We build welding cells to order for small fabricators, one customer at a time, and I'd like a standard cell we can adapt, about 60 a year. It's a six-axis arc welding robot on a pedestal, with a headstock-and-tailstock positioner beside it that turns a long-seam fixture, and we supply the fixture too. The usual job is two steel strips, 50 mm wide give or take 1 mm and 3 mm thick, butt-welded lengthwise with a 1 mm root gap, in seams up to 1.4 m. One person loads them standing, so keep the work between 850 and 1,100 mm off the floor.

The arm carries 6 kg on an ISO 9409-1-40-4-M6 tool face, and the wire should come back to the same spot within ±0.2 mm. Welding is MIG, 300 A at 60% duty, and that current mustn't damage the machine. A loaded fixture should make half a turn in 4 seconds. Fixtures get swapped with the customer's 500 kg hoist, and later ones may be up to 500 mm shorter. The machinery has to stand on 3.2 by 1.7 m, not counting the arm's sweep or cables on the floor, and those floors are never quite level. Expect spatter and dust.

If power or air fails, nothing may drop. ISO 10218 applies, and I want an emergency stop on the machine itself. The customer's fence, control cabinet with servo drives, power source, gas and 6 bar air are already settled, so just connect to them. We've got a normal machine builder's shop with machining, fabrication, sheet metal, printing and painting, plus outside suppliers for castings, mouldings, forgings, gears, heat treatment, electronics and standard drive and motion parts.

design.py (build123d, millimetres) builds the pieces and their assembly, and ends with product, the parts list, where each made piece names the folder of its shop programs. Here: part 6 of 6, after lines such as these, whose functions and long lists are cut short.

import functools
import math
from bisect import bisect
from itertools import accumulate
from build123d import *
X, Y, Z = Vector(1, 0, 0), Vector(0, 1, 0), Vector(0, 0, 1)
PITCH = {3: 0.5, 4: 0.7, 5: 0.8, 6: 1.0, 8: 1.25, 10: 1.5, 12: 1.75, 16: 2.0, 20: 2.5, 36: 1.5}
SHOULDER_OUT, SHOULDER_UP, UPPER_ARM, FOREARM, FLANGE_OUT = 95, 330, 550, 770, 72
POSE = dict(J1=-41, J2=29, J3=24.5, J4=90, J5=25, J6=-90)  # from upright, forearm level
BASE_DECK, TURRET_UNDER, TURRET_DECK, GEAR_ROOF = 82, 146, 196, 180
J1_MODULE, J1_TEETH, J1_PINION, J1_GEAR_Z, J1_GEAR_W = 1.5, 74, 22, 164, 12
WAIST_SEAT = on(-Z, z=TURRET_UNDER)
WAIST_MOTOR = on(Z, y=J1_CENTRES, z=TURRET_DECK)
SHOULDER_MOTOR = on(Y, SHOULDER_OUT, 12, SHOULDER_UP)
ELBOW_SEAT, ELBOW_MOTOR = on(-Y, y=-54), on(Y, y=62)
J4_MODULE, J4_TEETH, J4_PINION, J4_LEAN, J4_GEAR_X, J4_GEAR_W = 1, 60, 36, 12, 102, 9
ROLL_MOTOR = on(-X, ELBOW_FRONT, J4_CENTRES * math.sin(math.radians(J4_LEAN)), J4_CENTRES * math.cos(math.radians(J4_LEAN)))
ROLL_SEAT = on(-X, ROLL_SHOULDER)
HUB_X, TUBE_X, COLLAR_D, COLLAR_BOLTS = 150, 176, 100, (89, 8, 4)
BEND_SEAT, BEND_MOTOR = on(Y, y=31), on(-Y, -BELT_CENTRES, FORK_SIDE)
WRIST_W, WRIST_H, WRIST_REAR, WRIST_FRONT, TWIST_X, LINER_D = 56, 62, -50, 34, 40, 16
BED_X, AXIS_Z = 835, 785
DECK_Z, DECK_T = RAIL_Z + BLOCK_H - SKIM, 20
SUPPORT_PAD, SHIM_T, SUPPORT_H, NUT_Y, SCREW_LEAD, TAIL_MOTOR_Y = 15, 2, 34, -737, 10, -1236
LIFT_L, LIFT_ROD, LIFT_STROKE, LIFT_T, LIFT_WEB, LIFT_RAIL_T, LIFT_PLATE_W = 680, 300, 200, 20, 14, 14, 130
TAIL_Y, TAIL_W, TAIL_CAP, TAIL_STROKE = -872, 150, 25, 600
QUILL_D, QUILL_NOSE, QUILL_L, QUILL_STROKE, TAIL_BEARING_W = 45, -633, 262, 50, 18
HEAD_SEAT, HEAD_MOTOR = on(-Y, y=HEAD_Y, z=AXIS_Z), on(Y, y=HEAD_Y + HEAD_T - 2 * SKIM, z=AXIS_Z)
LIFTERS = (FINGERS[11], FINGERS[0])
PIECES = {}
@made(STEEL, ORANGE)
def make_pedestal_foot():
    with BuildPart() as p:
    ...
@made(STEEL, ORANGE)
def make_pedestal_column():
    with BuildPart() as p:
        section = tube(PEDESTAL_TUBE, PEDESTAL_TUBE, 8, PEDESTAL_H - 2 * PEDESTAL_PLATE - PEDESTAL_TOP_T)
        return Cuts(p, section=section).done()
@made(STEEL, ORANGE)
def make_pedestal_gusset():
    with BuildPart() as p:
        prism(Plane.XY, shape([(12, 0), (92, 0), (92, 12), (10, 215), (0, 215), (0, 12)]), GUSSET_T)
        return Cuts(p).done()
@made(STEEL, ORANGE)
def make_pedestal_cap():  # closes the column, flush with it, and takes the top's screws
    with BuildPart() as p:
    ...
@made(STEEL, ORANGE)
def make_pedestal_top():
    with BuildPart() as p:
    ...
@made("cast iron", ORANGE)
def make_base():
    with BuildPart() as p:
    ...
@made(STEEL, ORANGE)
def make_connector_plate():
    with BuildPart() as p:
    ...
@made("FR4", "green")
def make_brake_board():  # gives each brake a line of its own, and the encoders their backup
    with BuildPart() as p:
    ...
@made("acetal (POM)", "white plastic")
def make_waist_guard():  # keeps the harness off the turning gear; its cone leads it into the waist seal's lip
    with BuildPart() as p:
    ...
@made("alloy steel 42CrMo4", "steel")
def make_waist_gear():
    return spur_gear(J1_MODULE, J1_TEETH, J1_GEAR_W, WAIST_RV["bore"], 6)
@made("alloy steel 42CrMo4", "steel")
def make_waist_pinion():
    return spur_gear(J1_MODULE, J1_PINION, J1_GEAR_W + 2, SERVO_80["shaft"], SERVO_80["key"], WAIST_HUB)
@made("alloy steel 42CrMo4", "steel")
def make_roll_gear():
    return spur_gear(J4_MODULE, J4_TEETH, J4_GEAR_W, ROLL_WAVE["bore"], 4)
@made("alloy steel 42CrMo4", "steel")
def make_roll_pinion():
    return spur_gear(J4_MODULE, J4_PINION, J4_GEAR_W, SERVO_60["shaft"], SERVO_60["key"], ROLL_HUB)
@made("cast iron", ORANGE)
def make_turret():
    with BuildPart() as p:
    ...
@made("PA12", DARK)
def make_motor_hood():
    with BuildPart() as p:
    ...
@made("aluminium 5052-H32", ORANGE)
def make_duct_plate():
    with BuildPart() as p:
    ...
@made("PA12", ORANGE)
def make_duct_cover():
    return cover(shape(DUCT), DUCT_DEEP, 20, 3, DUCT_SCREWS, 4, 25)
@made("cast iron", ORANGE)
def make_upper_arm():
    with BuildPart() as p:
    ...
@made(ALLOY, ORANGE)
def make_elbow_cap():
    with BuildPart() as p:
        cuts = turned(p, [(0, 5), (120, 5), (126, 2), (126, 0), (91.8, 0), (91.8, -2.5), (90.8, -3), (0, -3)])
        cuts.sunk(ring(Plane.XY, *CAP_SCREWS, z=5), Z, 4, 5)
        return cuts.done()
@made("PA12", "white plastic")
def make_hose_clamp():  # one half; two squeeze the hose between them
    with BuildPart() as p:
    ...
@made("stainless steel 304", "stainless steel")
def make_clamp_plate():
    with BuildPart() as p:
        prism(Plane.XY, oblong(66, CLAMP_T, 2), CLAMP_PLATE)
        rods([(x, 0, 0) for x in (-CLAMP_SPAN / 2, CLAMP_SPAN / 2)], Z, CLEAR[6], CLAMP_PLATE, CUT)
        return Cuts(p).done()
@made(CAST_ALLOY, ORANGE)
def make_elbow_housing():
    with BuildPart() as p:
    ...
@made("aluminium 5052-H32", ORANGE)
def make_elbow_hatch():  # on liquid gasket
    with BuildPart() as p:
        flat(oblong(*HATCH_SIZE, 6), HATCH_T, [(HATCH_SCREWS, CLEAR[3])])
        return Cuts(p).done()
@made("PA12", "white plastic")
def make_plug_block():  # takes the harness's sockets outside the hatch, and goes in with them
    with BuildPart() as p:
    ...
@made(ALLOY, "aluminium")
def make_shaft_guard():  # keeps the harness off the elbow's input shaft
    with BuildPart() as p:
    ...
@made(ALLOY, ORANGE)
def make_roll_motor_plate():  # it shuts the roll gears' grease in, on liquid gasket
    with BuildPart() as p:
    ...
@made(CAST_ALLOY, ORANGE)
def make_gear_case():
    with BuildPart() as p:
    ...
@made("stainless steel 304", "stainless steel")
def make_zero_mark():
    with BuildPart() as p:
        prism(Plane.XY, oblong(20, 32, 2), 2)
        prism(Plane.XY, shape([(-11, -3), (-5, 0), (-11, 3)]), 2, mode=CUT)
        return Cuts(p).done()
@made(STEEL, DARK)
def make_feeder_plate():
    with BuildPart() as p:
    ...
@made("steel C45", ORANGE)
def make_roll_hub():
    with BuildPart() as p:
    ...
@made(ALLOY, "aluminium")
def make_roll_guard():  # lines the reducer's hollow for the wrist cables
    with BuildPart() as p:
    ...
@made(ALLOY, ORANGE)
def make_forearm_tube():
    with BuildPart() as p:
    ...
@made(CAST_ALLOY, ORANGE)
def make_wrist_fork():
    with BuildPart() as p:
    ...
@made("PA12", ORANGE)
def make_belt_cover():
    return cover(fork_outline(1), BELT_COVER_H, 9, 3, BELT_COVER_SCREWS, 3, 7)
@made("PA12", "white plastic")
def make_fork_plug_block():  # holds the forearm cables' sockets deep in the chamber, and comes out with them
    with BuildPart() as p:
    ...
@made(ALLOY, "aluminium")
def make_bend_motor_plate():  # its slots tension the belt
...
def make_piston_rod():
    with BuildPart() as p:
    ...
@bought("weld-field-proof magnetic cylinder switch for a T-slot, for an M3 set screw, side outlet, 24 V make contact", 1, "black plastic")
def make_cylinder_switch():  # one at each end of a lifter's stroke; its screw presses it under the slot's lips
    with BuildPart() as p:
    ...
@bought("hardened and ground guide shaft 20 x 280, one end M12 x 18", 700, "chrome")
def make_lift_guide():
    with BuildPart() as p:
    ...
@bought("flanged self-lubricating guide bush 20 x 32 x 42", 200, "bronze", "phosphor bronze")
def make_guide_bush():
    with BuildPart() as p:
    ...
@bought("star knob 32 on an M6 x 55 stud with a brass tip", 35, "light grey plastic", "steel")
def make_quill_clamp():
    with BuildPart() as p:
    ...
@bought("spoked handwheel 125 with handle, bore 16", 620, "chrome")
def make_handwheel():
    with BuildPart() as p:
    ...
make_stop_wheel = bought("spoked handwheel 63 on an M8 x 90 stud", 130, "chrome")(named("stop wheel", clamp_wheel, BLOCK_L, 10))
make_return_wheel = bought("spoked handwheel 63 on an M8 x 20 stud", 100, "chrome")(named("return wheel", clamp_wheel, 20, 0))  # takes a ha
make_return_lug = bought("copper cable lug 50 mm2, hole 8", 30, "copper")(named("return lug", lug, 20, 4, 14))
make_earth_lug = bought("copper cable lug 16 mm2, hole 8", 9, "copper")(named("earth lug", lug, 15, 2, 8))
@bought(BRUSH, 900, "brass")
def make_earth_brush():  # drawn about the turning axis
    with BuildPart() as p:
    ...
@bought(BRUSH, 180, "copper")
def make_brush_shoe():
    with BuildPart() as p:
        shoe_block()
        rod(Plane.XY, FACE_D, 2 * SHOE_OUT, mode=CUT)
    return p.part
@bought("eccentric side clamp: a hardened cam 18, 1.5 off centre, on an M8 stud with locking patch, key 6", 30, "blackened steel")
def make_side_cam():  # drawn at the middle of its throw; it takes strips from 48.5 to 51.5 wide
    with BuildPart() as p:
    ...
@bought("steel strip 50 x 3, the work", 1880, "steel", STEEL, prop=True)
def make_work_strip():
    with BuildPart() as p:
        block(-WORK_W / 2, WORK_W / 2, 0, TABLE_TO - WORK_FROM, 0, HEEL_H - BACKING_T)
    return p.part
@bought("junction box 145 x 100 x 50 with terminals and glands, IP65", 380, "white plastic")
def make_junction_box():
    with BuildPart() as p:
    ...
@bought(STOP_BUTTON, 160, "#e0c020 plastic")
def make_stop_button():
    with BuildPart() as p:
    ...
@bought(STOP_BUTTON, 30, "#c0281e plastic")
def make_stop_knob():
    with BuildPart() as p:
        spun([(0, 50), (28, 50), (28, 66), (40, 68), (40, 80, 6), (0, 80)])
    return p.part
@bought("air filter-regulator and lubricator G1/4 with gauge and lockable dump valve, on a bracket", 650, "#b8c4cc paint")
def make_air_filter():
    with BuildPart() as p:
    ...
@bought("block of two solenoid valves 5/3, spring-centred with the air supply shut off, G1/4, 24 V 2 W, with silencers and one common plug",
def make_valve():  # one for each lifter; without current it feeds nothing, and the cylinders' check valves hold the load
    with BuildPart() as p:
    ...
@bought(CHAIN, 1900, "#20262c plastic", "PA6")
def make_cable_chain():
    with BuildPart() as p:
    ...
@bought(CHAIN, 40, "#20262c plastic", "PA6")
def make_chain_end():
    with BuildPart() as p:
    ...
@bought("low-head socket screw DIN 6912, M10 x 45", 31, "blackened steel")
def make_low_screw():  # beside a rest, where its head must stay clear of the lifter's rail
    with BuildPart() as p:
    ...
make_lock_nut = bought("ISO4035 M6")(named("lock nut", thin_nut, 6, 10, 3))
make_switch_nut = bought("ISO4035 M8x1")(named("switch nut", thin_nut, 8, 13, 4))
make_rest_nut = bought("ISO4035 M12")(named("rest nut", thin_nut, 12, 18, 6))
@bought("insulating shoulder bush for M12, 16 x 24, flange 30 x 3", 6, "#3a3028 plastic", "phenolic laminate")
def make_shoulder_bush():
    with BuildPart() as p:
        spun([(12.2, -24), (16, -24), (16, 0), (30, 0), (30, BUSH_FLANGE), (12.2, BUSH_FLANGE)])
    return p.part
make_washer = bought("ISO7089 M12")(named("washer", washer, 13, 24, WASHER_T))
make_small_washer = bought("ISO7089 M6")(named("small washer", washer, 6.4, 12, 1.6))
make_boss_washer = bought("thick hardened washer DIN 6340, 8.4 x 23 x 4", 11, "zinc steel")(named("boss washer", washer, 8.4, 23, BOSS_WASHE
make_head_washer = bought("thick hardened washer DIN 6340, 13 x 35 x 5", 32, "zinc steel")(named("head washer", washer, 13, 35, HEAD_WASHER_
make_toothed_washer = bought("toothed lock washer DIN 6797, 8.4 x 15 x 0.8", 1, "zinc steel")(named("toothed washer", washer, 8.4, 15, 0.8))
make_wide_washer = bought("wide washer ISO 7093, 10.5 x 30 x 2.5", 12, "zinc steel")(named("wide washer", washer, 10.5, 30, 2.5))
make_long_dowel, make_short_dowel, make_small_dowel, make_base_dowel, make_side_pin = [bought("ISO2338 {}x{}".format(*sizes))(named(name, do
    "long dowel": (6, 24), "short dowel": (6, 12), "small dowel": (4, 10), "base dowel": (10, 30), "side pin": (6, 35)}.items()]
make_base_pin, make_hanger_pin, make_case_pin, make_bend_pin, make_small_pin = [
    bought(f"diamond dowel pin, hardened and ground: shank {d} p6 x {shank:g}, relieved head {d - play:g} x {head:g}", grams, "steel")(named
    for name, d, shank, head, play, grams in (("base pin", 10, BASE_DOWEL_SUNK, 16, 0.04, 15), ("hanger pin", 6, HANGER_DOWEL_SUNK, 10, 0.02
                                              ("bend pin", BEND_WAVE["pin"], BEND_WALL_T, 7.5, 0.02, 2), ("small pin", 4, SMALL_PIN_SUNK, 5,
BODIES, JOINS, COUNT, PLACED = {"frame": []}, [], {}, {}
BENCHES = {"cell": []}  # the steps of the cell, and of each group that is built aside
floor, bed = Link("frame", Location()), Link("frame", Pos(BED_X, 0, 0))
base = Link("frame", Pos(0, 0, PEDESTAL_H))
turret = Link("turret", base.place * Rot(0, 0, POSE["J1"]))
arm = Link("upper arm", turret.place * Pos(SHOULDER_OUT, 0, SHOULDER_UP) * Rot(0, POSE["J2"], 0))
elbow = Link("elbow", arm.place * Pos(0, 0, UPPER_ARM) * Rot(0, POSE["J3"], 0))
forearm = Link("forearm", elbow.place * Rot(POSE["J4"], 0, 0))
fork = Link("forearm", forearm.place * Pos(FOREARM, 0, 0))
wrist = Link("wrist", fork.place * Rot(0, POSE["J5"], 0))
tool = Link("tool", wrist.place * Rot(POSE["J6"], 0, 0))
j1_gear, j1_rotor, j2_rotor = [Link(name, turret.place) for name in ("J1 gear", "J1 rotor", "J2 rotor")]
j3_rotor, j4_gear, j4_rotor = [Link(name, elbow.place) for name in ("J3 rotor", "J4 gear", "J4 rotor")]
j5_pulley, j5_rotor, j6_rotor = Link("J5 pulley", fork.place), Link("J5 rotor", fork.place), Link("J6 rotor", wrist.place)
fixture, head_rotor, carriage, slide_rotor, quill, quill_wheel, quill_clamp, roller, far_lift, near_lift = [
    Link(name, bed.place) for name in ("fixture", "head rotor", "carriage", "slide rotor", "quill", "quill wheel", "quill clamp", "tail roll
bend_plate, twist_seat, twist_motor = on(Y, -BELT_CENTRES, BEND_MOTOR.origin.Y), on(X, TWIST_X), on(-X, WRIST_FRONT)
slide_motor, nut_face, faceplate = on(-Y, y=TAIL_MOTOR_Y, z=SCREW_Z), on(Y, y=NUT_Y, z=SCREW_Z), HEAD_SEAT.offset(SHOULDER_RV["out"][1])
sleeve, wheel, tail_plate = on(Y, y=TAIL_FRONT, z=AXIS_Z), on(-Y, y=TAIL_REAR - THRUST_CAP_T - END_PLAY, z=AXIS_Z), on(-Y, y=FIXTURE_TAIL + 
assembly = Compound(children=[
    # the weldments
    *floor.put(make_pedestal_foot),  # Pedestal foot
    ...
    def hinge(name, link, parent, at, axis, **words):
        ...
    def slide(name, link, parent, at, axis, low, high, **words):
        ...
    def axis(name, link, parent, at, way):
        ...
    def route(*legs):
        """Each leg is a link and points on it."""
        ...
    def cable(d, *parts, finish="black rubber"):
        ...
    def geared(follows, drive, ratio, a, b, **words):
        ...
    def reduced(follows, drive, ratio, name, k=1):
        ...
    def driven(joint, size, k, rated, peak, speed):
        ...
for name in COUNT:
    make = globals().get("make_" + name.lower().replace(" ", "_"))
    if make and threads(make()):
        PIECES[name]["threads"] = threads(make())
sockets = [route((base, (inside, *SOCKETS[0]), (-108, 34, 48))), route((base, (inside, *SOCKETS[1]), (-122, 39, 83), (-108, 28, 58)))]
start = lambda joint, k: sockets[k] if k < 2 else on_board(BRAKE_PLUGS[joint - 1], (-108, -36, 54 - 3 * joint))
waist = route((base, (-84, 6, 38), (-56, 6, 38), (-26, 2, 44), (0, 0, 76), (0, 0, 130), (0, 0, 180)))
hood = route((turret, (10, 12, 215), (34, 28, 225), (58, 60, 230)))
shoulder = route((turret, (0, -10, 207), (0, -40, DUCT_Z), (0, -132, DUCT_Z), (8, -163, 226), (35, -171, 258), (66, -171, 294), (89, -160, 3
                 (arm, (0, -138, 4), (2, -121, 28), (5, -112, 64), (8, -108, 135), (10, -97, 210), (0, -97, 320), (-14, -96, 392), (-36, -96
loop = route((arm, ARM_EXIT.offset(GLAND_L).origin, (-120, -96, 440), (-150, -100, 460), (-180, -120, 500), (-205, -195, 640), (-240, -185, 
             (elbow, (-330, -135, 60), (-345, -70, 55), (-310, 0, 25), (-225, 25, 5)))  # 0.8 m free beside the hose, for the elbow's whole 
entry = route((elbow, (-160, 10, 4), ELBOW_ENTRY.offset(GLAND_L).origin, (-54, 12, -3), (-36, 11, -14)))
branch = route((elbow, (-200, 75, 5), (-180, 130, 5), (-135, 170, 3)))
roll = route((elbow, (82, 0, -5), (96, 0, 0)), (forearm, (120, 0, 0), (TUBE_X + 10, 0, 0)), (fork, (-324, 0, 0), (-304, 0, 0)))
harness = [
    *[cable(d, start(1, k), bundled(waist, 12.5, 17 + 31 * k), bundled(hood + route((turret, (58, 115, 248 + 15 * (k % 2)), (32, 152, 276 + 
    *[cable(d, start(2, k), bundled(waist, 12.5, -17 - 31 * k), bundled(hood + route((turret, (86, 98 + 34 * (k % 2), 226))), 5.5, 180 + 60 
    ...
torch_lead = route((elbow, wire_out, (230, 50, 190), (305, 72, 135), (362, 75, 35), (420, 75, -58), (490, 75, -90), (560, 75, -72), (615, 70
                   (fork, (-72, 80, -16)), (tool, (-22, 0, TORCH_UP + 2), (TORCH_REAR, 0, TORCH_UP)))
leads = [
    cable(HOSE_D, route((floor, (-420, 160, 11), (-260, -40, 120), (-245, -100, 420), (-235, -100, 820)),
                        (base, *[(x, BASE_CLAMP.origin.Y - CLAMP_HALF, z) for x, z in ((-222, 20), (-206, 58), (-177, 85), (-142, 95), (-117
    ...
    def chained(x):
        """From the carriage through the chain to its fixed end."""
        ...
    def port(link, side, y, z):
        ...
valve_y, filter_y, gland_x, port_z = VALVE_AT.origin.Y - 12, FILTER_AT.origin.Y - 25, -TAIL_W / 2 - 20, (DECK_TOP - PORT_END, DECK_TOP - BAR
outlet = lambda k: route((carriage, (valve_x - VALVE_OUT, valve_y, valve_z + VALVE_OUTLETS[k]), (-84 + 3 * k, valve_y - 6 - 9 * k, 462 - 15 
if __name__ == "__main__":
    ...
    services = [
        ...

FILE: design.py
        *[cable(8, outlet(k + 2), route((carriage, (-235, -815, 335))), chained(13 + 11 * k), route((bed, (-345, 720, 70), (-395, 660, 150 - 40 * k), (-410, 560, z + 10), (-405, 490, z))), port(bed, -1, LIFTERS[0], z)[1:]) for k, z in enumerate(port_z)],
        *[cable(8, route((bed, (-345, 720, 70), (-280, 740 + 12 * k, 52), (-170, 720 + 12 * k, 10), (230, 700 + 12 * k, 10), (395, 640, 70), (410, 560, z + 10), (405, 490, z))), port(bed, 1, LIFTERS[0], z)[1:]) for k, z in enumerate(port_z)]]

    # Taught points, J1 to J6, every 120 mm along the seam
    axes = list(POSE)
    seam = [(5.9, -4.6, 7.1, 7.8, -0.5, -7.4), (11.9, -7.6, 12.4, 14.3, 1.4, -16.3), (18.2, -9.2, 16, 18.4, 4.5, -24.5), (25.2, -9.6, 17.9, 20.9, 7.5, -31.4),
            (32.7, -8.9, 18.1, 22.2, 10.1, -36.9), (40.5, -7.2, 16.6, 22.9, 11.7, -40.9), (48.4, -4.8, 13.5, 23, 12.5, -43.3), (56, -1.8, 9.1, 22.9, 12.2, -44)]
    clear = dict(J2=-22, J3=-12)  # the torch lifted off the work

    product = {
        "name": "Arc welding robot cell with headstock and tailstock positioner",
        "yearly": 60,
        "pieces": {name: PIECES[name] for name in COUNT},
        "bodies": BODIES,
        "joins": JOINS,
        "joints": [
            axis("J1", turret, base, (0, 0, TURRET_UNDER - 10), Z),
            axis("J2", arm, turret, (0, -40, 0), Y),
            axis("J3", elbow, arm, (0, -64, 0), Y),
            axis("J4", forearm, elbow, (HUB_X, 0, 0), X),
            axis("J5", wrist, fork, (0, 0, 0), Y),
            axis("J6", tool, wrist, (TWIST_X + 15, 0, 0), X),
            hinge("J1 gear", j1_gear, turret, WAIST_SEAT.origin, Z),
            hinge("J1 rotor", j1_rotor, turret, WAIST_MOTOR.origin, Z),
            hinge("J2 rotor", j2_rotor, turret, SHOULDER_MOTOR.origin, Y),
            hinge("J3 rotor", j3_rotor, elbow, ELBOW_MOTOR.origin, Y),
            hinge("J4 gear", j4_gear, elbow, ROLL_SEAT.offset(6).origin, X),
            hinge("J4 rotor", j4_rotor, elbow, ROLL_MOTOR.origin, X),
            hinge("J5 pulley", j5_pulley, fork, BEND_SEAT.offset(6).origin, Y),
            hinge("J5 rotor", j5_rotor, fork, BEND_MOTOR.origin, Y),
            hinge("J6 rotor", j6_rotor, wrist, twist_motor.origin, X),
            hinge("turn", fixture, bed, HEAD_SEAT.origin, Y, range=[-180, 180], after=clear),
            hinge("head rotor", head_rotor, bed, HEAD_MOTOR.origin, Y),
            slide("tail", carriage, bed, (0, TAIL_Y, DECK_Z), Y, 0, TAIL_STROKE),  # the travel with this fixture taken out; with it in place its switch keeps the drive off and braked at 0
            hinge("slide rotor", slide_rotor, bed, slide_motor.origin, Y),
            dict(hinge("quill clamp", quill_clamp, carriage, (0, KEY_Y, AXIS_Z + 35), Z, range=[0, 180]), type="screw", pitch=PITCH[6]),
            hinge("quill wheel", quill_wheel, carriage, wheel.origin, Y, range=[-360 * QUILL_STROKE / PITCH[20], 0], after={"quill clamp": 180}),
            slide("quill", quill, carriage, sleeve.origin, Y, -QUILL_STROKE, 0, holds_by=["Quill clamp-1", "Quill-1"]),  # drawn back to change the fixture
            hinge("tail roller", roller, quill, (0, QUILL_NOSE - 8, AXIS_Z), Y),
            slide("far lifter", far_lift, bed, (0, LIFTERS[0], DECK_Z), Z, 0, LIFT_STROKE),
            slide("near lifter", near_lift, carriage, (0, LIFTERS[1], DECK_Z), Z, 0, LIFT_STROKE)],
        "couples": [
            reduced("J1 gear", "J1", WAIST_RATIO, "Waist"),
            geared("J1 rotor", "J1 gear", -J1_TEETH / J1_PINION, "Waist pinion-1", "Waist gear-1"),
            reduced("J2 rotor", "J2", SHOULDER_RATIO, "Shoulder", 2),
            reduced("J3 rotor", "J3", -ELBOW_RATIO, "Elbow"),
            reduced("J4 gear", "J4", -ROLL_RATIO, "Roll"),
            geared("J4 rotor", "J4 gear", -J4_TEETH / J4_PINION, "Roll pinion-1", "Roll gear-1"),
            reduced("J5 pulley", "J5", -BEND_RATIO, "Bend"),
            dict(follows="J5 rotor", drive="J5 pulley", between=["Pulley-2", "Pulley-1"], belt="Belt-1"),
            reduced("J6 rotor", "J6", -TWIST_RATIO, "Twist"),
            reduced("head rotor", "turn", SHOULDER_RATIO, "Shoulder"),
            geared("slide rotor", "tail", -360 / SCREW_LEAD, "Ball screw-1", "Ball nut-1", unit=True),
            geared("quill", "quill wheel", PITCH[20] / 360, "Quill-1", "Quill screw-1", left=True)],
        "drives": [
            driven("J1", "Medium", 2, 265, 660, 175), driven("J2", "Large", 2, 412, 1030, 175), driven("J3", "Medium", 3, 245, 610, 185),
            driven("J4", "Small", 1, 25, 56, 330), driven("J5", "Wrist", 1, 16, 37, 360), driven("J6", "Wrist", 2, 7, 18, 600),
            driven("turn", "Large", 1, 412, 1030, 70), driven("tail", "Medium", 1, 1800, 5400, 80),
            dict(joint="far lifter", by=["Cylinder-1", "Piston rod-1"], rated=3200, peak=3740, speed=100),
            dict(joint="near lifter", by=["Cylinder-3", "Piston rod-3"], rated=3200, peak=3740, speed=100)],
        "tools": [{"on": "Tool flange-1", "at": tool.point(FLANGE_OUT, 0, 0), "payload_kg": 6}],
        # Supply rails, all from the controller's cabinet, whose stop circuit drops them
        #   230 V 3-phase servo outputs: J1, J3 and tail 1 kW, 5 A (15 peak); J2 and turn 1.5 kW, 7.5 A (20 peak); J4 200 W, 1.6 A (5 peak); J5 and J6 100 W, 1 A (3 peak)
        #     J1 to J3 on the power socket's 25 A contacts and 2.5 mm2 cores; J4 to J6 on its 10 A contacts, 0.5 mm2 cores and the 7 A push-pull connectors
        #   24 V 5 A brake supply: through the brake board's 3.15 A fuse to the six brakes, 0.25 to 0.6 A each. Each brake returns by a line of its own to its drive's
        #     brake relay, so that one axis can be braked or freed alone, and has a 33 V suppressor, so that it closes fast; turn and tail brakes straight from their drives
        #   5 V 1 A encoder supply, with 3.6 V backup from the brake board's AA lithium cell, behind a resistor and a diode
        #   24 V 4 A for the feeder's motor, the lifters' two valves, and the inputs of the collision sensor, the slide's two limit switches, the lifters' four, the quill's one and the fixture's one
        #   stop circuit, two channels: through the stop buttons on the tailstock and the headstock in series, each by a cable of its own, the tailstock's in the chain
        #   welding current, 300 A at 29 V and 60% duty: with wire and gas through the hose, the feeder and the torch lead; back by backing bar, fixture, return ring,
        #     earth brush and a fixed 50 mm2 lead. Drive disc, bushes and tail boss insulate the fixture from both stocks, so that none of it crosses a bearing
        #   earth: a core in each motor's cable, and a lead of its own to the pedestal and to the headstock's foot
        # Each of the arm's motors hangs on its own drive by a cable from the power socket, each encoder by one from the signal socket, each brake by one from the board.
        # The sensor's lead ends at the feeder, whose control cable joins the harness. Turn and tail have their own two cables, and each limit switch its lead;
        # so have the far lifter's switches and the fixture's. Those of the near lifter and the quill, and the valves' lead, end in the junction box, whose cable runs through the chain with the air, 6 bar.
        # On a stop the valves centre and the lifters stand. The turn drive is enabled only while both lifters report "down" and the quill "home".
        # The tail drive is enabled only while the fixture's switch finds none, both lifters report "down" and the turn axis is braked face up or face down. The valves are fed only
        # while the quill is home and the turn axis is braked face up or face down, so that no lifter moves under a loose fixture; the pendant calls for the change once both report "up".
        "cables": harness + leads + services,
        "order": BENCHES["cell"],
        "show": [*[{"move": dict(zip(axes, point)), "seconds": 0.35, "steady": True} for point in seam],
                 {"move": clear, "seconds": 0.6},
                 {"move": {"turn": 180, "J1": 0, "J4": -90, "J5": 30, "J6": 90}, "seconds": 2.6},
                 {"move": {"far lifter": LIFT_STROKE, "near lifter": LIFT_STROKE}, "seconds": 2}],
        "stands": False,
        "mounted": [name for piece in ("Pedestal foot", "Leg pad", "Anchor") for name, _ in PLACED[piece]],
        "spec": {"grams": 920000, "mates": [["Tool flange-1", "PCD 40"]]},
    }
